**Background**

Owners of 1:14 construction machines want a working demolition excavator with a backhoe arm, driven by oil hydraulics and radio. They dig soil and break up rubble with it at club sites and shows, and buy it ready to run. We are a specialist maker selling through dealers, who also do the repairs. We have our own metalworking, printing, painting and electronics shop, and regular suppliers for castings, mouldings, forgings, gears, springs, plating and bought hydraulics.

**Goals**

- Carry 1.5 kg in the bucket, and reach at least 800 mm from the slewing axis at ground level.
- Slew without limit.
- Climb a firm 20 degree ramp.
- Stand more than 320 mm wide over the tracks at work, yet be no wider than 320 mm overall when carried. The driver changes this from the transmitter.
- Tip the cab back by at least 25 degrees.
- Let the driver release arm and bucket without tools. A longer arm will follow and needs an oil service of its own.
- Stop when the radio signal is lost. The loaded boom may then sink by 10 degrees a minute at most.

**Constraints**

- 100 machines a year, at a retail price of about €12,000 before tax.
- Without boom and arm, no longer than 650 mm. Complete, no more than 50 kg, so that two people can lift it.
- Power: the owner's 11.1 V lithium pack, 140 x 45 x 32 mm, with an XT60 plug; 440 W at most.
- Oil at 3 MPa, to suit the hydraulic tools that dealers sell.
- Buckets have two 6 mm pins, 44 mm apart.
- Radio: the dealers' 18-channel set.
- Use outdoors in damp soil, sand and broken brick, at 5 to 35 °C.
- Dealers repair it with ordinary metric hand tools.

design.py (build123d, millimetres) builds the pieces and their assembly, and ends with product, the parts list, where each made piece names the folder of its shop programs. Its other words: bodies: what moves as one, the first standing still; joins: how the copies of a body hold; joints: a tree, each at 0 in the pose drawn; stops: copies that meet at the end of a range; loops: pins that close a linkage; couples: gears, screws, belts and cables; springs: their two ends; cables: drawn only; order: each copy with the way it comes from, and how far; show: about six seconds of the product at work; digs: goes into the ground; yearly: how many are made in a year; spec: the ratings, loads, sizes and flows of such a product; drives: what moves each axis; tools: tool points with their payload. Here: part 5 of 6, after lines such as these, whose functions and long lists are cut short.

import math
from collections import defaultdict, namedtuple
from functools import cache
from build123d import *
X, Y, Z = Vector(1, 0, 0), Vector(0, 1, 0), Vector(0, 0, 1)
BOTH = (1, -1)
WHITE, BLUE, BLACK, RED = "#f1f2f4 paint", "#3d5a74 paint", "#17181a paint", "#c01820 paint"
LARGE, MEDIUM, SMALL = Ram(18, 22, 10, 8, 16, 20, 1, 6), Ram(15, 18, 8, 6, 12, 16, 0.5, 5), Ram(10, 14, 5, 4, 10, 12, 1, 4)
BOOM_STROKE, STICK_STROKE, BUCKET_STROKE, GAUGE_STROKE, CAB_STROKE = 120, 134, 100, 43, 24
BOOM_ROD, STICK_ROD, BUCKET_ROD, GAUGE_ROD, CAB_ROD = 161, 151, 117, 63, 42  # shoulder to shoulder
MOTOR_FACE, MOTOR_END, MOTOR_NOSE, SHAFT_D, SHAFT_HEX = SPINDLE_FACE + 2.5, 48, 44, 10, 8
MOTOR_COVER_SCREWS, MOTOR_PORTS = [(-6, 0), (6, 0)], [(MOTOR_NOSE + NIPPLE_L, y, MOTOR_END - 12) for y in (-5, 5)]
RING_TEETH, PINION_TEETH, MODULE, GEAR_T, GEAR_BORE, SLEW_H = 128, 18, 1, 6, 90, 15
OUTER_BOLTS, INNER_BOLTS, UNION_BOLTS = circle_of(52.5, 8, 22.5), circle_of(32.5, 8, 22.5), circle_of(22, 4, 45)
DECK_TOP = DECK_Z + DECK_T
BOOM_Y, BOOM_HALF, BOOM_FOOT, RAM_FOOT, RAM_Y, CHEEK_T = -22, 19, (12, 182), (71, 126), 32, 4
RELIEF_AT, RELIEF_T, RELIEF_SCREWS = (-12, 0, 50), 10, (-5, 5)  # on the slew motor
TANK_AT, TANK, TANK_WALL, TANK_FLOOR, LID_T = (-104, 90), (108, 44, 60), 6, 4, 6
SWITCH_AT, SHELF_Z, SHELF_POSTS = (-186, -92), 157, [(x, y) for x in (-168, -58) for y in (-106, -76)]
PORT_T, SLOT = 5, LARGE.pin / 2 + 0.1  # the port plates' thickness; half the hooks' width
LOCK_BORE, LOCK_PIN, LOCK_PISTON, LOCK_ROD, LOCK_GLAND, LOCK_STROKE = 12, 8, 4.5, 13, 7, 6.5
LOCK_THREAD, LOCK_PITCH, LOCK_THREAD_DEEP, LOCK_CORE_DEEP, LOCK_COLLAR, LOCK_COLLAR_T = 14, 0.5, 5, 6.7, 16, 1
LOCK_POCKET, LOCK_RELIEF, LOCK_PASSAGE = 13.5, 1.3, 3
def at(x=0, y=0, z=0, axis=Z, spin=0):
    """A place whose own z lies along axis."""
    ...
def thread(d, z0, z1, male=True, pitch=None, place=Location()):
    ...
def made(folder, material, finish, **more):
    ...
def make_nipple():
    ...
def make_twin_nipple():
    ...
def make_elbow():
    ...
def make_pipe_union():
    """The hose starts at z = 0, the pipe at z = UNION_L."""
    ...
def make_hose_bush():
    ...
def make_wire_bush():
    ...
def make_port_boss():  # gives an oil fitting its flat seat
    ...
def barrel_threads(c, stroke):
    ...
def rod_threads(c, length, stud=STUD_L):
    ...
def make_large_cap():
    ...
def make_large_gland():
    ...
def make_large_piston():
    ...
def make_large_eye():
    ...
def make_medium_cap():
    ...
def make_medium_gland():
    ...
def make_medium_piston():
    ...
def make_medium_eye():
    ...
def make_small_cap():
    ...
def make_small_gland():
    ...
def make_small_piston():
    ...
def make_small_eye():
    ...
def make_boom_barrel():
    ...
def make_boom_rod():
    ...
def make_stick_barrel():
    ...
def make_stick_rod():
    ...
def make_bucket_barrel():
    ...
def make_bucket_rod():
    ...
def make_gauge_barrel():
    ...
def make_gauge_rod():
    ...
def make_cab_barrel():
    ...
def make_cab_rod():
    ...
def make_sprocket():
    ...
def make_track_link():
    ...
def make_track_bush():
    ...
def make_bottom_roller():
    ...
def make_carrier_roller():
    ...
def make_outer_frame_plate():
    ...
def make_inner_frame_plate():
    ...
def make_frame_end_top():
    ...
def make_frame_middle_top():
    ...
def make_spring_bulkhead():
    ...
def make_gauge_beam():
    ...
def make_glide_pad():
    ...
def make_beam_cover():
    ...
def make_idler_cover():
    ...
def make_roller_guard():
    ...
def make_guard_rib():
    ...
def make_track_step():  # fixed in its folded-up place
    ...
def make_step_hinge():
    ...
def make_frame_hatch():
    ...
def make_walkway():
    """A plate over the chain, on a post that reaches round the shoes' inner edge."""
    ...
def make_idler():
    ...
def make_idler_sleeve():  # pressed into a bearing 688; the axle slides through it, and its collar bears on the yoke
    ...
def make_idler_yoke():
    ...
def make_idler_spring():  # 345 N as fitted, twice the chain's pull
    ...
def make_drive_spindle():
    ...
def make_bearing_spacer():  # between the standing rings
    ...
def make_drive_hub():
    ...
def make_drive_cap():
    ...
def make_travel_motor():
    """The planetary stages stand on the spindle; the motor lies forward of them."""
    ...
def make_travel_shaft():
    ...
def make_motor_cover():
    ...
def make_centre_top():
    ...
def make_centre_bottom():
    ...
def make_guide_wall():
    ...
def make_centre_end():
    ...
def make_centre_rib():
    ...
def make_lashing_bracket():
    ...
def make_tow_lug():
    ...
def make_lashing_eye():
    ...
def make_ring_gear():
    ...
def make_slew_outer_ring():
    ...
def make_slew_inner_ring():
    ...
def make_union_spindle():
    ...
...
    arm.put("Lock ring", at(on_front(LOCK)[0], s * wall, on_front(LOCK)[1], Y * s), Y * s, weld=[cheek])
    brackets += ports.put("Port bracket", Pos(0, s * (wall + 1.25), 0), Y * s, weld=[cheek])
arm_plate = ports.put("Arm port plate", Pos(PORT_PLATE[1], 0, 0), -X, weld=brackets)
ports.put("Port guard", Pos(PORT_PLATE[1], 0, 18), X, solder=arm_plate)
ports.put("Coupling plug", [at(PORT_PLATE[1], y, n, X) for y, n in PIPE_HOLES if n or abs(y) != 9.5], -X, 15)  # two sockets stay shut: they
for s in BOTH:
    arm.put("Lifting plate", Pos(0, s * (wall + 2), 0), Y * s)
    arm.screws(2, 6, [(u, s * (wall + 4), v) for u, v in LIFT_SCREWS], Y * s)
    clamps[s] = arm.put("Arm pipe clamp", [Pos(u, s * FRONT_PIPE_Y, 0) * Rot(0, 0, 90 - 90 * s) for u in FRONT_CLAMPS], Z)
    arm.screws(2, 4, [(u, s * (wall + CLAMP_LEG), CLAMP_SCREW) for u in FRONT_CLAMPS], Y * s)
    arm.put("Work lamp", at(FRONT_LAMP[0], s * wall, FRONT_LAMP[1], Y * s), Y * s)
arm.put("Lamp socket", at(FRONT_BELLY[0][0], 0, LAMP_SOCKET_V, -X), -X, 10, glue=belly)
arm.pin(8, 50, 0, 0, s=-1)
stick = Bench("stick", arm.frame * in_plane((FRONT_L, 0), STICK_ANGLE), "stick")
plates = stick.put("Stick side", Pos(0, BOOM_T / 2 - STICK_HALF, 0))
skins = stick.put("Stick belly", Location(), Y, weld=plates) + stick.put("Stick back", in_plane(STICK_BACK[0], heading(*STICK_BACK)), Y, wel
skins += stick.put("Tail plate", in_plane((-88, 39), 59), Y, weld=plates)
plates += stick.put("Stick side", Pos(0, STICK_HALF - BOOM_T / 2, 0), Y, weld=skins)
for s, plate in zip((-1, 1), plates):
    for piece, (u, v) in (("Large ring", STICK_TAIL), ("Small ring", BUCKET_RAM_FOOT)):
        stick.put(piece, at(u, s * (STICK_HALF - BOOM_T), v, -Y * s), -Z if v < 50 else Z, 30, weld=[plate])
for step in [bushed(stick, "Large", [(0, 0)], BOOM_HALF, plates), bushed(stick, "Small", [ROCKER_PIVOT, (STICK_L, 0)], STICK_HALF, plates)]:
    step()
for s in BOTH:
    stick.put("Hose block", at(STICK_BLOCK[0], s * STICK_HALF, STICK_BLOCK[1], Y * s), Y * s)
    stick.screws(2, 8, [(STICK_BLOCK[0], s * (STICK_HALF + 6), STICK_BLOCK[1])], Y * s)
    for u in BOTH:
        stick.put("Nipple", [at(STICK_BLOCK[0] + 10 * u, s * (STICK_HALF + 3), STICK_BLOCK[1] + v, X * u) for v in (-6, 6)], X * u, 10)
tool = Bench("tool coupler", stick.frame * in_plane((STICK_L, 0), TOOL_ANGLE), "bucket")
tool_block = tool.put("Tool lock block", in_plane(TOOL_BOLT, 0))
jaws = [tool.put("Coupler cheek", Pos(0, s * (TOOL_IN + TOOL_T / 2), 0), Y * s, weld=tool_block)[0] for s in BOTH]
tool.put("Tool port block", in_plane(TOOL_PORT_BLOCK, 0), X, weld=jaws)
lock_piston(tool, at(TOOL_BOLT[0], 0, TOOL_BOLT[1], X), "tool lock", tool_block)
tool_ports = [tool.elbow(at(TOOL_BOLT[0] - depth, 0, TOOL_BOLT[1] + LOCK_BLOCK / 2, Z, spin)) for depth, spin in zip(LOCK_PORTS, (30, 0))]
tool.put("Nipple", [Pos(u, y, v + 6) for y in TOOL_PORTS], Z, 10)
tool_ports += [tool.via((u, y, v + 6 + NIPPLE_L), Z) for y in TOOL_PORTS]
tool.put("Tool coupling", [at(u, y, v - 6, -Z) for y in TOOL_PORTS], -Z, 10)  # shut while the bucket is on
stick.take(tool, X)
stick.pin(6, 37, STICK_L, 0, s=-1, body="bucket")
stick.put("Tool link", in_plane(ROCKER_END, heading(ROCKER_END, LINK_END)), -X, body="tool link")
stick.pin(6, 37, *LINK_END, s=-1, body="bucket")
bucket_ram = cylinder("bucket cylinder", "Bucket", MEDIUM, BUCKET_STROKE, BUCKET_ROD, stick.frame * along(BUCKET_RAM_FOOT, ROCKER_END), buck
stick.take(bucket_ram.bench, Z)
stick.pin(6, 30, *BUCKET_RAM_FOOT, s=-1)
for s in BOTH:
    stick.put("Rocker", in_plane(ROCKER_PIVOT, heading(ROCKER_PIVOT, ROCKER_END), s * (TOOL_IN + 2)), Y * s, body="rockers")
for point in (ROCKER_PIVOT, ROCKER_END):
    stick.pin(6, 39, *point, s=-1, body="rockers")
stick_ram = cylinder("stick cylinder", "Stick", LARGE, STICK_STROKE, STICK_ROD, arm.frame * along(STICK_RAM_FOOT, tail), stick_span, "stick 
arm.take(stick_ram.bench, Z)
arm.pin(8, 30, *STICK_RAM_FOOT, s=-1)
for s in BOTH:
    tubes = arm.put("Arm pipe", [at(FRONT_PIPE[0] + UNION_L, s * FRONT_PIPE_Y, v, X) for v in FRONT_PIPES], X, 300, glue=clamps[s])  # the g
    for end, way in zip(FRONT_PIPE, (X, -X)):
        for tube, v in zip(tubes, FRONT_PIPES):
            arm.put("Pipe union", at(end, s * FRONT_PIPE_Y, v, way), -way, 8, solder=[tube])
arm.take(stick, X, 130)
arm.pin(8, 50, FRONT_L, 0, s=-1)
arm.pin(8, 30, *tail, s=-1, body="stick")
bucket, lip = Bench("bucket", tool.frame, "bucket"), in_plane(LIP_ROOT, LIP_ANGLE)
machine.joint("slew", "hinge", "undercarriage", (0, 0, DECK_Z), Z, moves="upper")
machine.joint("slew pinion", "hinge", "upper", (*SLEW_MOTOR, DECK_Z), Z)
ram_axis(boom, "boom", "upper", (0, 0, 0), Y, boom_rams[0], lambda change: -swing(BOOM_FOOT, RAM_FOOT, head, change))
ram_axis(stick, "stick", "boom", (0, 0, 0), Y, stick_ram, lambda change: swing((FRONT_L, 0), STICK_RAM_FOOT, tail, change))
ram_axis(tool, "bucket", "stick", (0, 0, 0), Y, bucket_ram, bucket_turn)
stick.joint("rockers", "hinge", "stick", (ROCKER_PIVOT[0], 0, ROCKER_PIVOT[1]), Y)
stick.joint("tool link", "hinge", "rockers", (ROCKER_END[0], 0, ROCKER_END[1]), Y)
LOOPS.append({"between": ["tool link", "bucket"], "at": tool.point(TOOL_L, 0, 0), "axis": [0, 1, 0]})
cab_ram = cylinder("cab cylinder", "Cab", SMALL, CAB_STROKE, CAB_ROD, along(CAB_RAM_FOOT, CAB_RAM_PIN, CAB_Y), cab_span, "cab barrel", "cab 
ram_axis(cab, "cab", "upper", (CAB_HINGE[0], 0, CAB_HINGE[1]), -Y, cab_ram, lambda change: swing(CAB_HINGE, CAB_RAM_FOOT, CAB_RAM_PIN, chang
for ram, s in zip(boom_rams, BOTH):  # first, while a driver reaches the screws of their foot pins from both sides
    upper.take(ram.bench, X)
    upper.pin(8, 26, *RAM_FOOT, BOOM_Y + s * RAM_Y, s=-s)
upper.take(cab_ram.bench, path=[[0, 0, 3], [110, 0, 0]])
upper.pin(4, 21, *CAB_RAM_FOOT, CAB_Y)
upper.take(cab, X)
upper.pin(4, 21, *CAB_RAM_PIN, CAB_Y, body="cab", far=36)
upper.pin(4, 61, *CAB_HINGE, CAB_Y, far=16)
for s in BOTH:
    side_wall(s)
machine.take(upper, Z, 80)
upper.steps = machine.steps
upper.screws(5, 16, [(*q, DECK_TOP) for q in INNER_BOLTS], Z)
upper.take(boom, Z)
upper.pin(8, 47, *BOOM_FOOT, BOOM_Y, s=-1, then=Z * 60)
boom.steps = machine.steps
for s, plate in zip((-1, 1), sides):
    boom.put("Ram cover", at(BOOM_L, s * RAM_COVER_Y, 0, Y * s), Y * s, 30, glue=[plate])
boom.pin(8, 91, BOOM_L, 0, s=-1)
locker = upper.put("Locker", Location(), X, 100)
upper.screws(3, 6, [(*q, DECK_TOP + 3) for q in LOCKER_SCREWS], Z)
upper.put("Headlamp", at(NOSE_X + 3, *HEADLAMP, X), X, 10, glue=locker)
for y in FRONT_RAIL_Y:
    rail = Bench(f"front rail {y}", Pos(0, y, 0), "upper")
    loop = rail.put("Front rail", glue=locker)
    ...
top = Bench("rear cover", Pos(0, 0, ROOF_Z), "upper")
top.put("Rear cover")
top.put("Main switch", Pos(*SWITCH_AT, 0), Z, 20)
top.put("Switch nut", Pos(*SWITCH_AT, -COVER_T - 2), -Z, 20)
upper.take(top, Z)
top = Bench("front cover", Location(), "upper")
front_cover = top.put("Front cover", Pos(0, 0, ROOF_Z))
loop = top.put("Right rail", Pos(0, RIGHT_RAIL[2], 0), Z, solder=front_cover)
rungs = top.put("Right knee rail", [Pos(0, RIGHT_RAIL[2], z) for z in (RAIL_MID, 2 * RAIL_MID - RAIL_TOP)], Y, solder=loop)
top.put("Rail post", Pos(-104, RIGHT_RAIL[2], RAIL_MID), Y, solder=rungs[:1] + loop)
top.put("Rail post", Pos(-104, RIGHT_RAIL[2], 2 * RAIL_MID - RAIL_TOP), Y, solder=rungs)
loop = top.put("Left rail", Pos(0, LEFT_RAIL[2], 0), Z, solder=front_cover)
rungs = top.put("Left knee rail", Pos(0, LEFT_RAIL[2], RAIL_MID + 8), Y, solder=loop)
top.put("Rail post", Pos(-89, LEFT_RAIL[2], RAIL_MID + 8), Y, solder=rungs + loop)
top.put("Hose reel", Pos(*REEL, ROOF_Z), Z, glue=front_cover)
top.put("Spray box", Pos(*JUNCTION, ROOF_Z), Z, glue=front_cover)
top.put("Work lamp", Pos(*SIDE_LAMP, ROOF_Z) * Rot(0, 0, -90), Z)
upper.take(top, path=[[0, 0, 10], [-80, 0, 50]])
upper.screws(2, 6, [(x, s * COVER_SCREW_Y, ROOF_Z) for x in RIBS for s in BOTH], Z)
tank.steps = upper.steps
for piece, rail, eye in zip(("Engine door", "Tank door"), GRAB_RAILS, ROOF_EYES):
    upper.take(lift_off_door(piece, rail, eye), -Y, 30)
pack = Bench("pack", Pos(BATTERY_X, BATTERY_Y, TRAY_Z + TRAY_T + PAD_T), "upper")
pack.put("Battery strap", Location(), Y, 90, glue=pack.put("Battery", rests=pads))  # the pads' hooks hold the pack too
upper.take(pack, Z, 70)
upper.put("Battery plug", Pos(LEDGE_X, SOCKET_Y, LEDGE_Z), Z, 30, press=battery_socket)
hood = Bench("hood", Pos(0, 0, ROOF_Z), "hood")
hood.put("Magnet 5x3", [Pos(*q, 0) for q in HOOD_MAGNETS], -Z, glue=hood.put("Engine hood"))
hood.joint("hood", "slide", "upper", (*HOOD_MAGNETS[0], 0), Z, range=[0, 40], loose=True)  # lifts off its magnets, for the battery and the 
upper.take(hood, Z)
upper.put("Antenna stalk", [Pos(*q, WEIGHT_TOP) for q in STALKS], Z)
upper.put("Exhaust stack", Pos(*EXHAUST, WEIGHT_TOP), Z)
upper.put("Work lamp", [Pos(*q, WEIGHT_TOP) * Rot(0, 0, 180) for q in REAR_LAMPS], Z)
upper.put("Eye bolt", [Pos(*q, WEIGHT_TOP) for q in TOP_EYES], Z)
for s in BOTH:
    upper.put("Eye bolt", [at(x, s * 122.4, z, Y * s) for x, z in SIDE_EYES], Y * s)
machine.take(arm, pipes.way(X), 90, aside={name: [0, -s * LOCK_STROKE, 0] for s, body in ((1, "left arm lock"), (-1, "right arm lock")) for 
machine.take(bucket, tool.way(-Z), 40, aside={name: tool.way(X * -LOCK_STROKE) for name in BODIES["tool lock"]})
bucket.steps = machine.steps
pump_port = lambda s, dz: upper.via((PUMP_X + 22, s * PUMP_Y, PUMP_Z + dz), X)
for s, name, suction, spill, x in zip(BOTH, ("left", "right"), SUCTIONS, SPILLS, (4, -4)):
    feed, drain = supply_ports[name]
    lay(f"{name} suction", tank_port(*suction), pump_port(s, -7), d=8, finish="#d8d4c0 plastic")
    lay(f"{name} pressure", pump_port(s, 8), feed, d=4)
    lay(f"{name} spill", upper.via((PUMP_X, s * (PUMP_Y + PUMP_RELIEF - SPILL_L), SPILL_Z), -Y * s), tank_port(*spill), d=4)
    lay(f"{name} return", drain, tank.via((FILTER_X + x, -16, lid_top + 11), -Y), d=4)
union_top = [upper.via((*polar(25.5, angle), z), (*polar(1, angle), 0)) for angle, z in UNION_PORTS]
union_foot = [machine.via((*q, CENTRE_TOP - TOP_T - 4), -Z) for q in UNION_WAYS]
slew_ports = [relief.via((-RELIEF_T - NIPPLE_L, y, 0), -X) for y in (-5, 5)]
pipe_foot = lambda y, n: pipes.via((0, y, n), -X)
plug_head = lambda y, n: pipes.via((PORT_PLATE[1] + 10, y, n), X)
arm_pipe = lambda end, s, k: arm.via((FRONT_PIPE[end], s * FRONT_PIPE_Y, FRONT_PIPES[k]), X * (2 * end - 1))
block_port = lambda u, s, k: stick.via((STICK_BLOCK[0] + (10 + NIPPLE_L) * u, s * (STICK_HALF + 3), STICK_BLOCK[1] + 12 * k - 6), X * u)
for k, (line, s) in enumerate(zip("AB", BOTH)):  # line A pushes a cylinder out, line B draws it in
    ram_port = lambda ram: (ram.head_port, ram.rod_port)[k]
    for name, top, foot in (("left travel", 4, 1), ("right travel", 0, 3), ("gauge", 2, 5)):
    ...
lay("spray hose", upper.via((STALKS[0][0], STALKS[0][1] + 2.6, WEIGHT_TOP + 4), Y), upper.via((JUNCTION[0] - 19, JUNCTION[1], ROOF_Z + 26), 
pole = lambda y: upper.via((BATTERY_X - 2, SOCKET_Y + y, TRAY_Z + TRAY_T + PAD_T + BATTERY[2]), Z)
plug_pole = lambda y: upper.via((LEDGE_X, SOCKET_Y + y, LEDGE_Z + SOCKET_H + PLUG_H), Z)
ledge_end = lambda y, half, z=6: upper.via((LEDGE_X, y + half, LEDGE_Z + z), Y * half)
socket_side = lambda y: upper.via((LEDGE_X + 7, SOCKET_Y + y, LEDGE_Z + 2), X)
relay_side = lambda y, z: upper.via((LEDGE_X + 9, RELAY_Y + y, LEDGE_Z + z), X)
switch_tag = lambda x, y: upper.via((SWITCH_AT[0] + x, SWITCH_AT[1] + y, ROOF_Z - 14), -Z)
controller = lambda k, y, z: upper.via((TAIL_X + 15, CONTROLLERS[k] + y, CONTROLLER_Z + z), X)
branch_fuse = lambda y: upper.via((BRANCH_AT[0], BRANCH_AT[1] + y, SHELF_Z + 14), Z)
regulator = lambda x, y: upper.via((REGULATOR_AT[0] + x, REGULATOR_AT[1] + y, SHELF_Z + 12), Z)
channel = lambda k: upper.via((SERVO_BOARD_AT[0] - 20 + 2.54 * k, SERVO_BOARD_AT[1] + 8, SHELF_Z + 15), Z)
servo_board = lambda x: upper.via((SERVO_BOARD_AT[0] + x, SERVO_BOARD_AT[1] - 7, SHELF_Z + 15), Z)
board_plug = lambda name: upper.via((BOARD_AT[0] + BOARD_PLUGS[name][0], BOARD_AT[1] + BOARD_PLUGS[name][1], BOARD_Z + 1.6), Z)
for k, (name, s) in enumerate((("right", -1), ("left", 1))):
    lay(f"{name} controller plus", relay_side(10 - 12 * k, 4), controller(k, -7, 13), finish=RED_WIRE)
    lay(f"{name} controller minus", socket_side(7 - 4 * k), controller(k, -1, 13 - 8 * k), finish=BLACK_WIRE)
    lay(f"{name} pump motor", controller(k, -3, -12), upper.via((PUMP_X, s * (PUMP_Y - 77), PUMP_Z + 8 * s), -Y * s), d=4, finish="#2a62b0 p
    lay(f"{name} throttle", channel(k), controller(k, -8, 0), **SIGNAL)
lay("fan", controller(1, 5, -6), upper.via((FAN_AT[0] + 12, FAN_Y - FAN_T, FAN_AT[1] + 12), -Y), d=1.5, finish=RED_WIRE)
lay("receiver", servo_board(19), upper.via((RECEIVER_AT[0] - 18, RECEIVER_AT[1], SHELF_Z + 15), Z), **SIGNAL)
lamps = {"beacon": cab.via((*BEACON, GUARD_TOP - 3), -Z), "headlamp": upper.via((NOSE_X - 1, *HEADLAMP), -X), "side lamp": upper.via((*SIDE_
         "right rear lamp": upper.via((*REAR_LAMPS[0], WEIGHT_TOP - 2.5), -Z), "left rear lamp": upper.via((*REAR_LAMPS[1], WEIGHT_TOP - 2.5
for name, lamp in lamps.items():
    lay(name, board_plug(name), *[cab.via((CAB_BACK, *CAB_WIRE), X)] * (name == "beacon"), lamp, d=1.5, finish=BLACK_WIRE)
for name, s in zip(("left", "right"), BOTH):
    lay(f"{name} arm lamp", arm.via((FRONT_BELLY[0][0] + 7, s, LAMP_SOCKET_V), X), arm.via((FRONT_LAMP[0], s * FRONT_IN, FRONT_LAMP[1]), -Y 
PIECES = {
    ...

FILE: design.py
    "Stick barrel": made("stick_barrel", "mild steel S235", BLUE, threads=barrel_threads(LARGE, STICK_STROKE)),
    "Stick rod": made("stick_rod", "stainless steel 303", "polished stainless steel", threads=rod_threads(LARGE, STICK_ROD)),
    "Bucket barrel": made("bucket_barrel", "mild steel S235", BLUE, threads=barrel_threads(MEDIUM, BUCKET_STROKE)),
    "Bucket rod": made("bucket_rod", "stainless steel 303", "polished stainless steel", threads=rod_threads(MEDIUM, BUCKET_ROD)),
    "Gauge barrel": made("gauge_barrel", "mild steel S235", BLUE, threads=barrel_threads(MEDIUM, GAUGE_STROKE)),
    "Gauge rod": made("gauge_rod", "stainless steel 303", "polished stainless steel", threads=rod_threads(MEDIUM, GAUGE_ROD, 8)),
    "Cab barrel": made("cab_barrel", "mild steel S235", BLUE, threads=barrel_threads(SMALL, CAB_STROKE)),
    "Cab rod": made("cab_rod", "stainless steel 303", "polished stainless steel", threads=rod_threads(SMALL, CAB_ROD)),
    "Sprocket": made("sprocket", "stainless steel 304", "stainless steel"),
    "Track link": made("track_link", "zinc", "#b4b2ac nickel"),
    "Track bush": made("track_bush", "stainless steel 303", "stainless steel"),
    "Bottom roller": made("bottom_roller", "free-cutting steel 11SMnPb30", "nickel"),
    "Carrier roller": made("carrier_roller", "free-cutting steel 11SMnPb30", "nickel"),
    "Outer frame plate": made("outer_frame_plate", "stainless steel 304", BLUE),
    "Inner frame plate": made("inner_frame_plate", "stainless steel 304", BLUE),
    "Frame end top": made("frame_end_top", "stainless steel 304", BLUE),
    "Frame middle top": made("frame_middle_top", "stainless steel 304", BLUE),
    "Spring bulkhead": made("spring_bulkhead", "stainless steel 304", BLUE),
    "Gauge beam": made("gauge_beam", "stainless steel 304", "stainless steel"),
    "Glide pad": made("glide_pad", "acetal (POM)", "white plastic"),
    "Beam cover": made("beam_cover", "stainless steel 304", BLUE),
    "Idler cover": made("idler_cover", "stainless steel 304", BLUE),
    "Roller guard": made("roller_guard", "stainless steel 304", BLUE),
    "Guard rib": made("guard_rib", "stainless steel 304", BLUE),
    "Track step": made("track_step", "stainless steel 304", "stainless steel"),
    "Step hinge": made("step_hinge", "stainless steel 304", "stainless steel"),
    "Frame hatch": made("frame_hatch", "stainless steel 304", BLUE),
    "Walkway": made("walkway", "stainless steel 304", BLUE),
    "Idler": made("idler", "free-cutting steel 11SMnPb30", "nickel"),
    "Idler sleeve": made("idler_sleeve", "stainless steel 303", "stainless steel"),
    "Idler yoke": made("idler_yoke", "mild steel S235", "blackened steel"),
    "Idler spring": made("idler_spring", "spring steel", "blackened steel"),
    "Drive spindle": made("drive_spindle", "steel C45", BLUE),
    "Bearing spacer": made("bearing_spacer", "free-cutting steel 11SMnPb30", "blackened steel"),
    "Drive hub": made("drive_hub", "free-cutting steel 11SMnPb30", BLACK),
    "Drive cap": made("drive_cap", "free-cutting steel 11SMnPb30", BLACK),
    "Travel motor": dict(bought=TRAVEL_MOTOR, material="steel C45", finish="steel", grams=330, threads=[thread(2, MOTOR_END, MOTOR_END - 5, False, place=Pos(*q)) for q in MOTOR_COVER_SCREWS]),
    "Travel shaft": dict(bought=TRAVEL_MOTOR, material="steel C45", finish="blackened steel", grams=23),
    "Motor cover": made("motor_cover", "PA12", BLUE),
    "Centre top": made("centre_top", "stainless steel 304", BLUE),
    "Centre bottom": made("centre_bottom", "stainless steel 304", BLUE),
    "Guide wall": made("guide_wall", "stainless steel 304", BLUE),
    "Centre end": made("centre_end", "stainless steel 304", BLUE),
    "Centre rib": made("centre_rib", "stainless steel 304", BLUE),
    "Lashing bracket": made("lashing_bracket", "stainless steel 304", BLUE),
    "Tow lug": made("tow_lug", "stainless steel 304", BLUE),
    "Lashing eye": made("lashing_eye", "stainless steel 304", RED),
    "Ring gear": made("ring_gear", "steel C45", "blackened steel"),
    "Slew outer ring": dict(bought=SLEW_RING, material="bearing steel 100Cr6", finish="blackened steel", grams=580),
    "Slew inner ring": dict(bought=SLEW_RING, material="bearing steel 100Cr6", finish="steel", grams=420, threads=[thread(5, SLEW_H, 0, False, place=Pos(*q)) for q in INNER_BOLTS]),
    "Union spindle": dict(bought=UNION, material="stainless steel 304", finish="steel", grams=230),
    "Deck": made("deck", "structural steel S355", WHITE),
    "Boom cheek": made("boom_cheek", "mild steel S235", WHITE),
    "Ram foot lug": made("ram_foot_lug", "mild steel S235", WHITE),
    "Rear wall": made("rear_wall", "mild steel S235", WHITE),
    "Cab bulkhead": made("cab_bulkhead", "steel DC01", WHITE),
    "Hinge lug": made("hinge_lug", "mild steel S235", WHITE),
    "Cab ram lug": made("cab_ram_lug", "mild steel S235", WHITE),
    "Slew spacer": made("slew_spacer", "mild steel S235", BLACK),
    "Slew guard": made("slew_guard", "PA12", WHITE),
    "Union housing": dict(bought=UNION, material="brass C360", finish="brass", grams=260),
    "Slew motor": dict(bought=SLEW_DRIVE, material="steel C45", finish=BLUE, grams=330, threads=[thread(2, 0, 5, False, place=Pos(0, 0, z) * at(*RELIEF_AT, X)) for z in RELIEF_SCREWS]),
    "Slew shaft": dict(bought=SLEW_DRIVE, material="steel C45", finish="steel", grams=15),
    "Slew relief": dict(bought="twin cross-port relief valve 3.5 MPa, flanged, with O-rings and two hose nipples", material="brass C360", finish="brass", grams=22),
    "Slew pinion": made("slew_pinion", "steel C45", "blackened steel"),
    "Counterweight": made("counterweight", "cast iron", WHITE),
    "Tail lamp": made("tail_lamp", "resin", "#d01820 plastic"),
    "Antenna stalk": made("antenna_stalk", "aluminium 7075-T6", BLACK, threads=[thread(3, -1.6, -5.5)]),
    "Exhaust stack": made("exhaust_stack", "aluminium 6061-T6", "aluminium", threads=[thread(3, -1.6, -5.5)]),
    "Eye bolt": dict(bought="model eye bolt M3", material="stainless steel 304", finish="stainless steel", grams=1.5, threads=[thread(3, 0, -5)]),
    "Work lamp": dict(bought="model LED work lamp 3 V 20 mA, M3 foot", material="aluminium 6061-T6", finish="#8a949e paint", grams=2, threads=[thread(3, 0, -2.5)]),
    "Right sill": made("right_sill", "mild steel S235", WHITE),
    "Left sill": made("left_sill", "mild steel S235", WHITE),
    "Wall rib": made("wall_rib", "mild steel S235", WHITE),
    "Engine door": made("engine_door", "steel DC01", WHITE),
    "Tank door": made("tank_door", "steel DC01", WHITE),
    "Front door": made("front_door", "steel DC01", WHITE),
    "Cooler door": made("cooler_door", "steel DC01", WHITE),
    "Filter door": made("filter_door", "steel DC01", WHITE),
    "Vent screen": made("vent_screen", "steel DC01", BLACK),
    "Cooler screen": made("cooler_screen", "steel DC01", BLACK),
    "Louvre screen": made("louvre_screen", "steel DC01", BLACK),
    "Engine screen": made("engine_screen", "steel DC01", BLACK),
    "Door latch": made("door_latch", "resin", "black plastic"),
    "Magnet tab": made("magnet_tab", "mild steel S235", WHITE),
    "Roof eye": made("roof_eye", "mild steel S235", WHITE),
    "Locker": made("locker", "PA12", WHITE),
    "Headlamp": {"bought": "LED 3"},
    "Rear cover": made("rear_cover", "steel DC01", BLUE),
    "Front cover": made("front_cover", "steel DC01", BLUE),
    "Engine hood": made("engine_hood", "PA12", BLUE),
    "Hose reel": made("hose_reel", "PA12", BLACK),
    "Spray box": made("spray_box", "PA12", "#c9ccd1 paint"),
    "Right rail": made("right_rail", "stainless steel 304", WHITE),
    "Right knee rail": made("right_knee_rail", "stainless steel 304", WHITE),
    "Rail post": made("rail_post", "stainless steel 304", WHITE),
    "Left rail": made("left_rail", "stainless steel 304", WHITE),
    "Left knee rail": made("left_knee_rail", "stainless steel 304", WHITE),
    "Long grab rail": made("long_grab_rail", "stainless steel 304", WHITE),
    "Short grab rail": made("short_grab_rail", "stainless steel 304", WHITE),
    "Front rail": made("front_rail", "stainless steel 304", WHITE),
    "Front knee rail": made("front_knee_rail", "stainless steel 304", WHITE),
    "Front foot rail": made("front_foot_rail", "stainless steel 304", WHITE),
    "Front post": made("front_post", "stainless steel 304", WHITE),
    "Mirror stalk": made("mirror_stalk", "stainless steel 304", BLACK),
    "Mirror": made("mirror", "resin", BLACK),
    "Pump": dict(bought="gear pump 0.3 cm3 with outlet check valve, relief valve 3 MPa with tank port, and brushless motor 3650, 11.1 V 200 W", material="aluminium 6061-T6", finish="#8e9296 paint", grams=430),
    "Tank": made("tank", "aluminium 6061-T6", "aluminium"),
    "Tank gasket": made("tank_gasket", "rubber NBR", "black rubber"),
    "Tank lid": made("tank_lid", "aluminium 6061-T6", "aluminium"),
    "Breather": dict(bought="vented filler plug M8 with knurled head, dipstick and sealing washer", material="aluminium 6061-T6", finish="#1c1d20 anodised", grams=9, threads=[thread(8, 0, -LID_T)]),
    "Return filter": dict(bought="return filter 25 um, M8, with dip tube and two hose nipples", material="aluminium 6061-T6", finish="#2a62b0 anodised", grams=24, threads=[thread(8, 0, -LID_T)]),
    "Large nipple": dict(bought="hose nipple M8 for 8 x 6 mm hose, with clamp sleeve", material="brass C360", finish="nickel", grams=4, threads=[thread(8, 0, -5)]),
    "Spill nipple": dict(bought="hose nipple M5 for 4 mm hose, with clamp sleeve", material="brass C360", finish="nickel", grams=2, threads=[thread(5, 0, -5)]),
    "Fan": dict(bought="fan 30 x 30 x 10, 12 V 1 W", material="PBT-GF30", finish="black plastic", grams=8),
    "Large elbow": dict(bought="banjo elbow M6 for 4 mm hose, with sealing washers and clamp sleeve", material="brass C360", finish="nickel", grams=4, threads=[thread(6, 0, -6)]),
    "Pressure gauge": dict(bought="pressure gauge 0 to 6 MPa, 20 mm, M6", material="brass C360", finish="nickel", grams=14, threads=[thread(6, 0, -6)]),
    "Valve block": made("valve_block", "brass C360", "brass"),
    "Valve spool": made("valve_spool", "stainless steel 303", "stainless steel"),
    "Servo": dict(bought=SERVO, material="aluminium 6061-T6", finish="#2a62b0 anodised", grams=19),
    "Servo spline": dict(bought=SERVO, material="steel C45", finish="steel", grams=1),
    "Servo rack": made("servo_rack", "aluminium 5052-H32", "aluminium"),
    "Rack spacer": dict(bought="spacer 3.2 x 6 x 11", material="aluminium 6061-T6", finish="aluminium", grams=0.6),
    "Battery": dict(bought="LiPo hard-case pack 3S 11.1 V 6000 mAh 50C with protection and thermistor", material="ABS", finish="#e0a020 plastic", grams=430),
    "Speed controller": dict(bought="brushless speed controller 40 A, 3S, with low-voltage cut-off", material="aluminium 6061-T6", finish="#b02020 anodised", grams=38),
    "Receiver": dict(bought="radio receiver 2.4 GHz, 18 channels on a serial lead, 6 V, with failsafe", material="ABS", finish="black plastic", grams=22),
    "Servo board": dict(bought="servo power board 6 V 20 A, 16 outputs, with failsafe input and 5 F buffer", material="ABS", finish="#2a62b0 plastic", grams=24),
    "Servo regulator": dict(bought="switching regulator 11.1 V to 6 V, 20 A, with latching cut-off at 9.6 V for itself and its 11.1 V tap", material="aluminium 6061-T6", finish="#2a62b0 anodised", grams=20),
    "Fuse": dict(bought="blade fuse 50 A in its holder", material="PA6", finish="black plastic", grams=14),
    "Branch fuse": dict(bought="mini blade fuse 15 A in its holder", material="PA6", finish="black plastic", grams=6),
    "Power relay": dict(bought="solid-state power relay 12 V 60 A, anti-spark, with latching cut-off at 9.6 V", material="aluminium 6061-T6", finish="#b02020 anodised", grams=20),
    "Battery pad": dict(bought="self-adhesive hook-and-loop tape 38 x 30", material="PA6", finish="black plastic", grams=1),
    "Battery cushion": dict(bought="self-adhesive foam strip 4 x 24 x 30", material="foam", finish="black rubber", grams=0.4),
    "Battery strap": dict(bought="self-adhesive pull strap, 16 mm webbing", material="PA6", finish="#c01820 plastic", grams=3, flexible=True),
    "Battery socket": dict(bought="XT60 socket on a foot, 60 A", material="PA6", finish="#e8c020 plastic", grams=5),
    "Battery plug": dict(bought="XT60 plug, 60 A", material="PA6", finish="#e8c020 plastic", grams=4),
    "Switch nut": dict(bought="panel nut M12 x 1", material="brass C360", finish="nickel", grams=0.9, threads=[thread(12, 0, 2, False, 1)]),
    "Main switch": dict(bought="latching push-button switch, two poles, 12 V 1 A, flat head, M12 x 1", material="aluminium 6061-T6", finish="#1c1d20 anodised", grams=6, threads=[thread(12, 0, -10, True, 1)]),
    "Battery tray": made("battery_tray", "aluminium 5052-H32", "aluminium"),
    "Shelf": made("shelf", "aluminium 5052-H32", "aluminium"),
    "Shelf post": dict(bought="hexagon spacer M3 x 45, tapped at both ends", material="brass C360", finish="nickel", grams=8, threads=[thread(3, 0, 8, False), thread(3, SHELF_Z - DECK_TOP, SHELF_Z - DECK_TOP - 8, False)]),
    "Board spacer": dict(bought="nylon spacer 2.2 x 4 x 4", material="PA6", finish="white plastic", grams=0.1),
    "Light board": made("light_board", "FR4", "green"),
    "Cab side": made("cab_side", "steel DC01", WHITE),
    "Cab door": made("cab_door", "steel DC01", WHITE),
    "Door hinge": made("door_hinge", "stainless steel 304", WHITE),
    "Cab shell": made("cab_shell", "steel DC01", WHITE),
    "Cab floor": made("cab_floor", "steel DC01", WHITE),
    "Cab lug": made("cab_lug", "mild steel S235", WHITE),
    "Windscreen": made("windscreen", "acrylic", "clear"),
    "Side pane": made("side_pane", "acrylic", "#30363c clear"),
    "Rear pane": made("rear_pane", "acrylic", "#30363c clear"),
    "Seat": made("seat", "PA12", "black plastic"),
    "Guard bar": made("guard_bar", "stainless steel 304", BLUE),
    "Guard rod": made("guard_rod", "stainless steel 304", BLUE),
    "Roof guard": made("roof_guard", "stainless steel 304", BLUE),
    "Roof guard rail": made("roof_guard_rail", "stainless steel 304", BLUE),
    "Beacon": dict(bought="model beacon, amber LED 3 V 20 mA", material="PC", finish="#f0a020 plastic", grams=1),
    "Cab handrail": made("cab_handrail", "stainless steel 304", "stainless steel"),
    "Pin 4x21": made("pin_4x21", "stainless steel 303", "stainless steel"),
    "Pin 4x61": made("pin_4x61", "stainless steel 303", "stainless steel"),
    "Pin washer 4": made("pin_washer_4", "stainless steel 303", "stainless steel"),
    "Pin 6x30": made("pin_6x30", "alloy steel 42CrMo4", "nickel"),
    "Pin 6x37": made("pin_6x37", "alloy steel 42CrMo4", "nickel"),
    "Pin 6x39": made("pin_6x39", "alloy steel 42CrMo4", "nickel"),
    "Pin 6x44": made("pin_6x44", "alloy steel 42CrMo4", "nickel"),
    "Pin washer 6": made("pin_washer_6", "stainless steel 303", "stainless steel"),
    "Pin 8x26": made("pin_8x26", "alloy steel 42CrMo4", "nickel"),
    "Pin 8x30": made("pin_8x30", "alloy steel 42CrMo4", "nickel"),
    "Pin 8x47": made("pin_8x47", "alloy steel 42CrMo4", "nickel"),
    "Pin 8x50": made("pin_8x50", "alloy steel 42CrMo4", "nickel"),
    "Pin 8x91": made("pin_8x91", "alloy steel 42CrMo4", "nickel"),
    "Pin washer 8": made("pin_washer_8", "stainless steel 303", "stainless steel"),
    "Large boss": made("large_boss", "mild steel S235", WHITE),
    "Small boss": made("small_boss", "mild steel S235", WHITE),
    "Large bush": made("large_bush", "phosphor bronze", "bronze"),
    "Small bush": made("small_bush", "phosphor bronze", "bronze"),
    "Large ring": made("large_ring", "mild steel S235", WHITE),
    "Lock ring": made("lock_ring", "mild steel S235", WHITE),
    "Small ring": made("small_ring", "mild steel S235", WHITE),
    "Lock pin": made("lock_pin", "stainless steel 303", "stainless steel"),
    "Lock spring": made("lock_spring", "spring steel", "steel"),
    "Lock gland": made("lock_gland", "brass C360", "brass", threads=[thread(LOCK_THREAD, LOCK_GLAND - LOCK_COLLAR_T - LOCK_RELIEF, 2.8, True, LOCK_PITCH)]),
    "Boom side": made("boom_side", "mild steel S235", WHITE),
    "Boom belly": made("boom_belly", "mild steel S235", WHITE),
    "Boom back": made("boom_back", "mild steel S235", WHITE),
    "Arm lock block": made("arm_lock_block", "mild steel S235", WHITE, threads=[lock_thread(at(0, s * BOOM_HALF, 0, Y * s)) for s in BOTH]),
    "Pipe clamp": made("pipe_clamp", "mild steel S235", BLACK),
    "Boom port plate": made("boom_port_plate", "mild steel S235", BLACK),
    "Arm port plate": made("arm_port_plate", "mild steel S235", BLACK),
    "Port guard": made("port_guard", "stainless steel 304", BLACK),
    "Coupling socket": dict(bought="self-sealing oil coupling, socket, floats 1 mm, M5, for 3 mm pipe", material="stainless steel 303", finish="stainless steel", grams=4, threads=[thread(5, 0, -PORT_T)]),
    "Coupling plug": dict(bought="self-sealing oil coupling, plug, M5, for 3 mm hose", material="stainless steel 303", finish="stainless steel", grams=3, threads=[thread(5, 0, PORT_T)]),
    "Boom pipe": made("boom_pipe", "stainless steel 304", "stainless steel"),
    "Arm pipe": made("arm_pipe", "stainless steel 304", "stainless steel"),
    "Stick ram pipe": made("stick_ram_pipe", "stainless steel 304", "stainless steel"),
    "Bucket ram pipe": made("bucket_ram_pipe", "stainless steel 304", "stainless steel"),
    "Large band": made("large_band", "mild steel S235", BLUE),
    "Medium band": made("medium_band", "mild steel S235", BLUE),
    "Stick band": made("stick_band", "mild steel S235", BLUE),
    "Ram strip": made("ram_strip", "stainless steel 304", WHITE),
    "Rod shield": made("rod_shield", "stainless steel 304", BLUE),
    "Shield foot": made("shield_foot", "stainless steel 304", BLUE),
    "Ram cover": made("ram_cover", "PA12", WHITE),
    "Front boom side": made("front_boom_side", "mild steel S235", WHITE),
    "Front boom top": made("front_boom_top", "mild steel S235", WHITE),
    "Heel plate": made("heel_plate", "mild steel S235", WHITE),
    "Front boom belly": made("front_boom_belly", "mild steel S235", WHITE),
    "Lamp socket": dict(bought="keyed two-pole panel socket 6 mm", material="PA6", finish="black plastic", grams=1),
    "Stick ram lug": made("stick_ram_lug", "mild steel S235", WHITE),
    "Belly eye": made("belly_eye", "mild steel S235", WHITE),
    "Belly pad": made("belly_pad", "mild steel S235", WHITE),
    "Arm pipe clamp": made("arm_pipe_clamp", "mild steel S235", WHITE),
    "Port bracket": made("port_bracket", "mild steel S235", BLACK),
    "Lifting plate": made("lifting_plate", "mild steel S235", RED),
    "Stick side": made("stick_side", "mild steel S235", WHITE),
    "Stick back": made("stick_back", "mild steel S235", WHITE),
    "Stick belly": made("stick_belly", "mild steel S235", WHITE),
    "Tail plate": made("tail_plate", "mild steel S235", WHITE),
    "Hose block": made("hose_block", "aluminium 6061-T6", "aluminium"),
    "Ram guard": made("ram_guard", "stainless steel 304", BLUE),
    "Rocker": made("rocker", "mild steel S235", RED),
    "Tool link": made("tool_link", "mild steel S235", BLUE),
    "Coupler cheek": made("coupler_cheek", "mild steel S235", BLACK),
    "Tool lock block": made("tool_lock_block", "mild steel S235", BLACK, threads=[lock_thread(at(axis=X))]),
    "Tool port block": made("tool_port_block", "mild steel S235", "#b8bcc0 paint"),
    "Tool coupling": dict(bought="self-sealing flat-face oil coupling, M3", material="stainless steel 303", finish="stainless steel", grams=1.5, threads=[thread(3, 0, -4)]),
    "Bucket shell": made("bucket_shell", "mild steel S235", BLUE),
    "Bucket side": made("bucket_side", "mild steel S235", BLUE),
    "Side cutter": made("side_cutter", "mild steel S235", BLUE),
    "Side wear plate": made("side_wear_plate", "mild steel S235", BLUE),
    "Bucket lip": made("bucket_lip", "mild steel S235", BLUE),
    "Wear strip": made("wear_strip", "mild steel S235", BLUE),
    "Edge strip": made("edge_strip", "mild steel S235", BLUE),
    "Bucket lug": made("bucket_lug", "mild steel S235", BLUE),
    "Keeper plate": made("keeper_plate", "mild steel S235", BLUE),
    "Tooth": made("tooth", "brass C360", "brass"),
    "Bearing 6805 inner": {"bought": "BEARING 6805"},
    "Bearing 6805 outer": {"bought": "BEARING 6805"},
    "Bearing 688 inner": {"bought": "BEARING 688"},
    "Bearing 688 outer": {"bought": "BEARING 688"},
    "Circlip 25": {"bought": "circlip DIN 471 25 x 1.2", "material": "spring steel", "finish": "blackened steel", "grams": 2, "flexible": True},
    "Dowel 6x35": {"bought": "ISO2338 6x35"},
    "Knurled pin 2x20": dict(bought="pin 2 x 20, knurled at one end", material="stainless steel 303", finish="stainless steel", grams=0.5),
    "Knurled pin 4x36": dict(bought="pin 4 x 36, knurled at one end", material="stainless steel 303", finish="stainless steel", grams=3.6),
    "Knurled pin 6x35": dict(bought="pin 6 x 35, knurled at one end", material="stainless steel 303", finish="stainless steel", grams=7.8),
    "Magnet 5x3": {"bought": "MAGNET 5x3"},
    "Nut M5": {"bought": "ISO4032 M5"},
    "O-ring 10x1": {"bought": "ORING 10x1", "material": "rubber NBR"},
    "O-ring 10x1.5": {"bought": "ORING 10x1.5", "material": "rubber NBR"},
    "O-ring 12x1.5": {"bought": "ORING 12x1.5", "material": "rubber NBR"},
    "O-ring 15x1.5": {"bought": "ORING 15x1.5", "material": "rubber NBR"},
    "O-ring 5x1.5": {"bought": "ORING 5x1.5", "material": "rubber NBR"},
    "O-ring 6x1": {"bought": "ORING 6x1", "material": "rubber NBR"},
    "O-ring 7x1.5": {"bought": "ORING 7x1.5", "material": "rubber NBR"},
    "O-ring 8x1": {"bought": "ORING 8x1", "material": "rubber NBR"},
    "O-ring 8x1.5": {"bought": "ORING 8x1.5", "material": "rubber NBR"},
    "Plug M6x6": {"bought": "ISO4026 M6x6"},
    "Screw M2x12": {"bought": "ISO4762 M2x12"},
    "Screw M2x14": {"bought": "ISO4762 M2x14"},
    "Screw M2x4": {"bought": "ISO4762 M2x4"},
    "Screw M2x5": {"bought": "ISO4762 M2x5"},
    "Screw M2x6": {"bought": "ISO4762 M2x6"},
    "Screw M2x8": {"bought": "ISO4762 M2x8"},
    "Screw M3x10": {"bought": "ISO4762 M3x10"},
    "Screw M3x18": {"bought": "ISO4762 M3x18"},
    "Screw M3x5": {"bought": "ISO4762 M3x5"},
    "Screw M3x6": {"bought": "ISO4762 M3x6"},
    "Screw M3x8": {"bought": "ISO4762 M3x8"},
    "Screw M5x14": {"bought": "ISO4762 M5x14"},
    "Screw M5x16": {"bought": "ISO4762 M5x16"},
    "Screw M5x22": {"bought": "ISO4762 M5x22"},
    "Set screw M2x3": {"bought": "ISO4026 M2x3"},
    "Set screw M3x4": {"bought": "ISO4026 M3x4"},
    "Stud M5x60": {"bought": "ROD M5x60"},
}

if __name__ == "__main__":
    assembly = Compound(children=[
        *[place * make_nipple() for place in PLACES["Nipple"]],  # Nipple
        *[place * make_twin_nipple() for place in PLACES["Twin nipple"]],  # Twin nipple
        *[place * make_elbow() for place in PLACES["Elbow"]],  # Elbow
        *[place * make_pipe_union() for place in PLACES["Pipe union"]],  # Pipe union
        *[place * make_hose_bush() for place in PLACES["Hose bush"]],  # Hose bush
        *[place * make_wire_bush() for place in PLACES["Wire bush"]],  # Wire bush
        *[place * make_port_boss() for place in PLACES["Port boss"]],  # Port boss
        *[place * make_large_cap() for place in PLACES["Large cap"]],  # Large cap
        *[place * make_large_gland() for place in PLACES["Large gland"]],  # Large gland
        *[place * make_large_piston() for place in PLACES["Large piston"]],  # Large piston
        *[place * make_large_eye() for place in PLACES["Large eye"]],  # Large eye
        *[place * make_medium_cap() for place in PLACES["Medium cap"]],  # Medium cap
        *[place * make_medium_gland() for place in PLACES["Medium gland"]],  # Medium gland
        *[place * make_medium_piston() for place in PLACES["Medium piston"]],  # Medium piston
        *[place * make_medium_eye() for place in PLACES["Medium eye"]],  # Medium eye
        *[place * make_small_cap() for place in PLACES["Small cap"]],  # Small cap
        *[place * make_small_gland() for place in PLACES["Small gland"]],  # Small gland
        *[place * make_small_piston() for place in PLACES["Small piston"]],  # Small piston
        *[place * make_small_eye() for place in PLACES["Small eye"]],  # Small eye
        *[place * make_boom_barrel() for place in PLACES["Boom barrel"]],  # Boom barrel
        *[place * make_boom_rod() for place in PLACES["Boom rod"]],  # Boom rod
        *[place * make_stick_barrel() for place in PLACES["Stick barrel"]],  # Stick barrel
        *[place * make_stick_rod() for place in PLACES["Stick rod"]],  # Stick rod
        *[place * make_bucket_barrel() for place in PLACES["Bucket barrel"]],  # Bucket barrel
        *[place * make_bucket_rod() for place in PLACES["Bucket rod"]],  # Bucket rod
        *[place * make_gauge_barrel() for place in PLACES["Gauge barrel"]],  # Gauge barrel
        *[place * make_gauge_rod() for place in PLACES["Gauge rod"]],  # Gauge rod
        *[place * make_cab_barrel() for place in PLACES["Cab barrel"]],  # Cab barrel
        *[place * make_cab_rod() for place in PLACES["Cab rod"]],  # Cab rod
        *[place * make_sprocket() for place in PLACES["Sprocket"]],  # Sprocket
        *[place * make_track_link() for place in PLACES["Track link"]],  # Track link
        *[place * make_track_bush() for place in PLACES["Track bush"]],  # Track bush
        *[place * make_bottom_roller() for place in PLACES["Bottom roller"]],  # Bottom roller
        *[place * make_carrier_roller() for place in PLACES["Carrier roller"]],  # Carrier roller
        *[place * make_outer_frame_plate() for place in PLACES["Outer frame plate"]],  # Outer frame plate
        *[place * make_inner_frame_plate() for place in PLACES["Inner frame plate"]],  # Inner frame plate
        *[place * make_frame_end_top() for place in PLACES["Frame end top"]],  # Frame end top
        *[place * make_frame_middle_top() for place in PLACES["Frame middle top"]],  # Frame middle top
        *[place * make_spring_bulkhead() for place in PLACES["Spring bulkhead"]],  # Spring bulkhead
        *[place * make_gauge_beam() for place in PLACES["Gauge beam"]],  # Gauge beam
        *[place * make_glide_pad() for place in PLACES["Glide pad"]],  # Glide pad
        *[place * make_beam_cover() for place in PLACES["Beam cover"]],  # Beam cover
        *[place * make_idler_cover() for place in PLACES["Idler cover"]],  # Idler cover
        *[place * make_roller_guard() for place in PLACES["Roller guard"]],  # Roller guard
        *[place * make_guard_rib() for place in PLACES["Guard rib"]],  # Guard rib
        *[place * make_track_step() for place in PLACES["Track step"]],  # Track step
        *[place * make_step_hinge() for place in PLACES["Step hinge"]],  # Step hinge
        *[place * make_frame_hatch() for place in PLACES["Frame hatch"]],  # Frame hatch
        *[place * make_walkway() for place in PLACES["Walkway"]],  # Walkway
        *[place * make_idler() for place in PLACES["Idler"]],  # Idler
        *[place * make_idler_sleeve() for place in PLACES["Idler sleeve"]],  # Idler sleeve
        *[place * make_idler_yoke() for place in PLACES["Idler yoke"]],  # Idler yoke
        *[place * make_idler_spring() for place in PLACES["Idler spring"]],  # Idler spring
        *[place * make_drive_spindle() for place in PLACES["Drive spindle"]],  # Drive spindle
        *[place * make_bearing_spacer() for place in PLACES["Bearing spacer"]],  # Bearing spacer
        *[place * make_drive_hub() for place in PLACES["Drive hub"]],  # Drive hub
        *[place * make_drive_cap() for place in PLACES["Drive cap"]],  # Drive cap
        *[place * make_travel_motor() for place in PLACES["Travel motor"]],  # Travel motor
        *[place * make_travel_shaft() for place in PLACES["Travel shaft"]],  # Travel shaft
        *[place * make_motor_cover() for place in PLACES["Motor cover"]],  # Motor cover
        *[place * make_centre_top() for place in PLACES["Centre top"]],  # Centre top
        *[place * make_centre_bottom() for place in PLACES["Centre bottom"]],  # Centre bottom
        *[place * make_guide_wall() for place in PLACES["Guide wall"]],  # Guide wall
        *[place * make_centre_end() for place in PLACES["Centre end"]],  # Centre end
        *[place * make_centre_rib() for place in PLACES["Centre rib"]],  # Centre rib
        *[place * make_lashing_bracket() for place in PLACES["Lashing bracket"]],  # Lashing bracket
        *[place * make_tow_lug() for place in PLACES["Tow lug"]],  # Tow lug
        *[place * make_lashing_eye() for place in PLACES["Lashing eye"]],  # Lashing eye
        *[place * make_ring_gear() for place in PLACES["Ring gear"]],  # Ring gear
        *[place * make_slew_outer_ring() for place in PLACES["Slew outer ring"]],  # Slew outer ring
        *[place * make_slew_inner_ring() for place in PLACES["Slew inner ring"]],  # Slew inner ring
        *[place * make_union_spindle() for place in PLACES["Union spindle"]],  # Union spindle
        *[place * make_deck() for place in PLACES["Deck"]],  # Deck
        *[place * make_boom_cheek() for place in PLACES["Boom cheek"]],  # Boom cheek
        *[place * make_ram_foot_lug() for place in PLACES["Ram foot lug"]],  # Ram foot lug
        *[place * make_rear_wall() for place in PLACES["Rear wall"]],  # Rear wall
        *[place * make_cab_bulkhead() for place in PLACES["Cab bulkhead"]],  # Cab bulkhead
        *[place * make_hinge_lug() for place in PLACES["Hinge lug"]],  # Hinge lug
        *[place * make_cab_ram_lug() for place in PLACES["Cab ram lug"]],  # Cab ram lug
        *[place * make_slew_spacer() for place in PLACES["Slew spacer"]],  # Slew spacer
        *[place * make_slew_guard() for place in PLACES["Slew guard"]],  # Slew guard
        *[place * make_union_housing() for place in PLACES["Union housing"]],  # Union housing
        *[place * make_slew_motor() for place in PLACES["Slew motor"]],  # Slew motor
        *[place * make_slew_shaft() for place in PLACES["Slew shaft"]],  # Slew shaft
        *[place * make_slew_relief() for place in PLACES["Slew relief"]],  # Slew relief
        *[place * make_slew_pinion() for place in PLACES["Slew pinion"]],  # Slew pinion
        *[place * make_counterweight() for place in PLACES["Counterweight"]],  # Counterweight
        *[place * make_tail_lamp() for place in PLACES["Tail lamp"]],  # Tail lamp
        *[place * make_antenna_stalk() for place in PLACES["Antenna stalk"]],  # Antenna stalk
        *[place * make_exhaust_stack() for place in PLACES["Exhaust stack"]],  # Exhaust stack
        *[place * make_eye_bolt() for place in PLACES["Eye bolt"]],  # Eye bolt
        *[place * make_work_lamp() for place in PLACES["Work lamp"]],  # Work lamp
        *[place * make_right_sill() for place in PLACES["Right sill"]],  # Right sill
        *[place * make_left_sill() for place in PLACES["Left sill"]],  # Left sill
        *[place * make_wall_rib() for place in PLACES["Wall rib"]],  # Wall rib
        *[place * make_engine_door() for place in PLACES["Engine door"]],  # Engine door
        *[place * make_tank_door() for place in PLACES["Tank door"]],  # Tank door
        *[place * make_front_door() for place in PLACES["Front door"]],  # Front door
        *[place * make_cooler_door() for place in PLACES["Cooler door"]],  # Cooler door
        *[place * make_filter_door() for place in PLACES["Filter door"]],  # Filter door
        *[place * make_vent_screen() for place in PLACES["Vent screen"]],  # Vent screen
        *[place * make_cooler_screen() for place in PLACES["Cooler screen"]],  # Cooler screen
        *[place * make_louvre_screen() for place in PLACES["Louvre screen"]],  # Louvre screen
        *[place * make_engine_screen() for place in PLACES["Engine screen"]],  # Engine screen
        *[place * make_door_latch() for place in PLACES["Door latch"]],  # Door latch
        *[place * make_magnet_tab() for place in PLACES["Magnet tab"]],  # Magnet tab
        *[place * make_roof_eye() for place in PLACES["Roof eye"]],  # Roof eye
        *[place * make_locker() for place in PLACES["Locker"]],  # Locker
        *[place * make_headlamp() for place in PLACES["Headlamp"]],  # Headlamp
        *[place * make_rear_cover() for place in PLACES["Rear cover"]],  # Rear cover
        *[place * make_front_cover() for place in PLACES["Front cover"]],  # Front cover
        *[place * make_engine_hood() for place in PLACES["Engine hood"]],  # Engine hood
        *[place * make_hose_reel() for place in PLACES["Hose reel"]],  # Hose reel
        *[place * make_spray_box() for place in PLACES["Spray box"]],  # Spray box
        *[place * make_right_rail() for place in PLACES["Right rail"]],  # Right rail
        *[place * make_right_knee_rail() for place in PLACES["Right knee rail"]],  # Right knee rail
        *[place * make_rail_post() for place in PLACES["Rail post"]],  # Rail post
        *[place * make_left_rail() for place in PLACES["Left rail"]],  # Left rail
        *[place * make_left_knee_rail() for place in PLACES["Left knee rail"]],  # Left knee rail
        *[place * make_long_grab_rail() for place in PLACES["Long grab rail"]],  # Long grab rail
        *[place * make_short_grab_rail() for place in PLACES["Short grab rail"]],  # Short grab rail
        *[place * make_front_rail() for place in PLACES["Front rail"]],  # Front rail
        *[place * make_front_knee_rail() for place in PLACES["Front knee rail"]],  # Front knee rail
        *[place * make_front_foot_rail() for place in PLACES["Front foot rail"]],  # Front foot rail
        *[place * make_front_post() for place in PLACES["Front post"]],  # Front post
        *[place * make_mirror_stalk() for place in PLACES["Mirror stalk"]],  # Mirror stalk
        *[place * make_mirror() for place in PLACES["Mirror"]],  # Mirror
        *[place * make_pump() for place in PLACES["Pump"]],  # Pump
        *[place * make_tank() for place in PLACES["Tank"]],  # Tank
        *[place * make_tank_gasket() for place in PLACES["Tank gasket"]],  # Tank gasket
        *[place * make_tank_lid() for place in PLACES["Tank lid"]],  # Tank lid
        *[place * make_breather() for place in PLACES["Breather"]],  # Breather
        *[place * make_return_filter() for place in PLACES["Return filter"]],  # Return filter
        *[place * make_large_nipple() for place in PLACES["Large nipple"]],  # Large nipple
        *[place * make_spill_nipple() for place in PLACES["Spill nipple"]],  # Spill nipple
        *[place * make_fan() for place in PLACES["Fan"]],  # Fan
        *[place * make_large_elbow() for place in PLACES["Large elbow"]],  # Large elbow
        *[place * make_pressure_gauge() for place in PLACES["Pressure gauge"]],  # Pressure gauge
        *[place * make_valve_block() for place in PLACES["Valve block"]],  # Valve block
        *[place * make_valve_spool() for place in PLACES["Valve spool"]],  # Valve spool
        *[place * make_servo() for place in PLACES["Servo"]],  # Servo
        *[place * make_servo_spline() for place in PLACES["Servo spline"]],  # Servo spline
        *[place * make_servo_rack() for place in PLACES["Servo rack"]],  # Servo rack
        *[place * make_rack_spacer() for place in PLACES["Rack spacer"]],  # Rack spacer
        *[place * make_battery() for place in PLACES["Battery"]],  # Battery
        *[place * make_speed_controller() for place in PLACES["Speed controller"]],  # Speed controller
        *[place * make_receiver() for place in PLACES["Receiver"]],  # Receiver
        *[place * make_servo_board() for place in PLACES["Servo board"]],  # Servo board
        *[place * make_servo_regulator() for place in PLACES["Servo regulator"]],  # Servo regulator
        *[place * make_fuse() for place in PLACES["Fuse"]],  # Fuse
        *[place * make_branch_fuse() for place in PLACES["Branch fuse"]],  # Branch fuse
        *[place * make_power_relay() for place in PLACES["Power relay"]],  # Power relay
        *[place * make_battery_pad() for place in PLACES["Battery pad"]],  # Battery pad
        *[place * make_battery_cushion() for place in PLACES["Battery cushion"]],  # Battery cushion
        *[place * make_battery_strap() for place in PLACES["Battery strap"]],  # Battery strap
        *[place * make_battery_socket() for place in PLACES["Battery socket"]],  # Battery socket
        *[place * make_battery_plug() for place in PLACES["Battery plug"]],  # Battery plug
        *[place * make_switch_nut() for place in PLACES["Switch nut"]],  # Switch nut
        *[place * make_main_switch() for place in PLACES["Main switch"]],  # Main switch
        *[place * make_battery_tray() for place in PLACES["Battery tray"]],  # Battery tray
        *[place * make_shelf() for place in PLACES["Shelf"]],  # Shelf
        *[place * make_shelf_post() for place in PLACES["Shelf post"]],  # Shelf post

        *[place * make_board_spacer() for place in PLACES["Board spacer"]],  # Board spacer
        *[place * make_light_board() for place in PLACES["Light board"]],  # Light board
        *[place * make_cab_side() for place in PLACES["Cab side"]],  # Cab side
        *[place * make_cab_door() for place in PLACES["Cab door"]],  # Cab door
        *[place * make_door_hinge() for place in PLACES["Door hinge"]],  # Door hinge
        *[place * make_cab_shell() for place in PLACES["Cab shell"]],  # Cab shell
        *[place * make_cab_floor() for place in PLACES["Cab floor"]],  # Cab floor
        *[place * make_cab_lug() for place in PLACES["Cab lug"]],  # Cab lug
        *[place * make_windscreen() for place in PLACES["Windscreen"]],  # Windscreen
        *[place * make_side_pane() for place in PLACES["Side pane"]],  # Side pane
        *[place * make_rear_pane() for place in PLACES["Rear pane"]],  # Rear pane
        *[place * make_seat() for place in PLACES["Seat"]],  # Seat
        *[place * make_guard_bar() for place in PLACES["Guard bar"]],  # Guard bar
        *[place * make_guard_rod() for place in PLACES["Guard rod"]],  # Guard rod
        *[place * make_roof_guard() for place in PLACES["Roof guard"]],  # Roof guard
        *[place * make_roof_guard_rail() for place in PLACES["Roof guard rail"]],  # Roof guard rail
        *[place * make_beacon() for place in PLACES["Beacon"]],  # Beacon
        *[place * make_cab_handrail() for place in PLACES["Cab handrail"]],  # Cab handrail
        *[place * make_pin_4x21() for place in PLACES["Pin 4x21"]],  # Pin 4x21
        *[place * make_pin_4x61() for place in PLACES["Pin 4x61"]],  # Pin 4x61
        *[place * make_pin_washer_4() for place in PLACES["Pin washer 4"]],  # Pin washer 4
        *[place * make_pin_6x30() for place in PLACES["Pin 6x30"]],  # Pin 6x30
        *[place * make_pin_6x37() for place in PLACES["Pin 6x37"]],  # Pin 6x37
        *[place * make_pin_6x39() for place in PLACES["Pin 6x39"]],  # Pin 6x39
        *[place * make_pin_6x44() for place in PLACES["Pin 6x44"]],  # Pin 6x44
        *[place * make_pin_washer_6() for place in PLACES["Pin washer 6"]],  # Pin washer 6
        *[place * make_pin_8x26() for place in PLACES["Pin 8x26"]],  # Pin 8x26
        *[place * make_pin_8x30() for place in PLACES["Pin 8x30"]],  # Pin 8x30
        *[place * make_pin_8x47() for place in PLACES["Pin 8x47"]],  # Pin 8x47
        *[place * make_pin_8x50() for place in PLACES["Pin 8x50"]],  # Pin 8x50
        *[place * make_pin_8x91() for place in PLACES["Pin 8x91"]],  # Pin 8x91
        *[place * make_pin_washer_8() for place in PLACES["Pin washer 8"]],  # Pin washer 8
        *[place * make_large_boss() for place in PLACES["Large boss"]],  # Large boss
        *[place * make_small_boss() for place in PLACES["Small boss"]],  # Small boss
        *[place * make_large_bush() for place in PLACES["Large bush"]],  # Large bush
        *[place * make_small_bush() for place in PLACES["Small bush"]],  # Small bush
        *[place * make_large_ring() for place in PLACES["Large ring"]],  # Large ring
        *[place * make_lock_ring() for place in PLACES["Lock ring"]],  # Lock ring
        *[place * make_small_ring() for place in PLACES["Small ring"]],  # Small ring
        *[place * make_lock_pin() for place in PLACES["Lock pin"]],  # Lock pin
        *[place * make_lock_spring() for place in PLACES["Lock spring"]],  # Lock spring
        *[place * make_lock_gland() for place in PLACES["Lock gland"]],  # Lock gland
        *[place * make_boom_side() for place in PLACES["Boom side"]],  # Boom side
        *[place * make_boom_belly() for place in PLACES["Boom belly"]],  # Boom belly
        *[place * make_boom_back() for place in PLACES["Boom back"]],  # Boom back
        *[place * make_arm_lock_block() for place in PLACES["Arm lock block"]],  # Arm lock block
        *[place * make_pipe_clamp() for place in PLACES["Pipe clamp"]],  # Pipe clamp
        *[place * make_boom_port_plate() for place in PLACES["Boom port plate"]],  # Boom port plate
        *[place * make_arm_port_plate() for place in PLACES["Arm port plate"]],  # Arm port plate
        *[place * make_port_guard() for place in PLACES["Port guard"]],  # Port guard
        *[place * make_coupling_socket() for place in PLACES["Coupling socket"]],  # Coupling socket
        *[place * make_coupling_plug() for place in PLACES["Coupling plug"]],  # Coupling plug
        *[place * make_boom_pipe() for place in PLACES["Boom pipe"]],  # Boom pipe
        *[place * make_arm_pipe() for place in PLACES["Arm pipe"]],  # Arm pipe
        *[place * make_stick_ram_pipe() for place in PLACES["Stick ram pipe"]],  # Stick ram pipe
        *[place * make_bucket_ram_pipe() for place in PLACES["Bucket ram pipe"]],  # Bucket ram pipe
        *[place * make_large_band() for place in PLACES["Large band"]],  # Large band
        *[place * make_medium_band() for place in PLACES["Medium band"]],  # Medium band
        *[place * make_stick_band() for place in PLACES["Stick band"]],  # Stick band
        *[place * make_ram_strip() for place in PLACES["Ram strip"]],  # Ram strip
        *[place * make_rod_shield() for place in PLACES["Rod shield"]],  # Rod shield
        *[place * make_shield_foot() for place in PLACES["Shield foot"]],  # Shield foot
        *[place * make_ram_cover() for place in PLACES["Ram cover"]],  # Ram cover
        *[place * make_front_boom_side() for place in PLACES["Front boom side"]],  # Front boom side
        *[place * make_front_boom_top() for place in PLACES["Front boom top"]],  # Front boom top
        *[place * make_heel_plate() for place in PLACES["Heel plate"]],  # Heel plate
        *[place * make_front_boom_belly() for place in PLACES["Front boom belly"]],  # Front boom belly
        *[place * make_lamp_socket() for place in PLACES["Lamp socket"]],  # Lamp socket
        *[place * make_stick_ram_lug() for place in PLACES["Stick ram lug"]],  # Stick ram lug
        *[place * make_belly_eye() for place in PLACES["Belly eye"]],  # Belly eye
        *[place * make_belly_pad() for place in PLACES["Belly pad"]],  # Belly pad
        *[place * make_arm_pipe_clamp() for place in PLACES["Arm pipe clamp"]],  # Arm pipe clamp
        *[place * make_port_bracket() for place in PLACES["Port bracket"]],  # Port bracket
        *[place * make_lifting_plate() for place in PLACES["Lifting plate"]],  # Lifting plate
        *[place * make_stick_side() for place in PLACES["Stick side"]],  # Stick side
        *[place * make_stick_back() for place in PLACES["Stick back"]],  # Stick back
        *[place * make_stick_belly() for place in PLACES["Stick belly"]],  # Stick belly
        *[place * make_tail_plate() for place in PLACES["Tail plate"]],  # Tail plate
        *[place * make_hose_block() for place in PLACES["Hose block"]],  # Hose block
        *[place * make_ram_guard() for place in PLACES["Ram guard"]],  # Ram guard
        *[place * make_rocker() for place in PLACES["Rocker"]],  # Rocker
        *[place * make_tool_link() for place in PLACES["Tool link"]],  # Tool link
        *[place * make_coupler_cheek() for place in PLACES["Coupler cheek"]],  # Coupler cheek
        *[place * make_tool_lock_block() for place in PLACES["Tool lock block"]],  # Tool lock block
        *[place * make_tool_port_block() for place in PLACES["Tool port block"]],  # Tool port block
        *[place * make_tool_coupling() for place in PLACES["Tool coupling"]],  # Tool coupling
        *[place * make_bucket_shell() for place in PLACES["Bucket shell"]],  # Bucket shell
        *[place * make_bucket_side() for place in PLACES["Bucket side"]],  # Bucket side
        *[place * make_side_cutter() for place in PLACES["Side cutter"]],  # Side cutter
        *[place * make_side_wear_plate() for place in PLACES["Side wear plate"]],  # Side wear plate
        *[place * make_bucket_lip() for place in PLACES["Bucket lip"]],  # Bucket lip
        *[place * make_wear_strip() for place in PLACES["Wear strip"]],  # Wear strip
        *[place * make_edge_strip() for place in PLACES["Edge strip"]],  # Edge strip
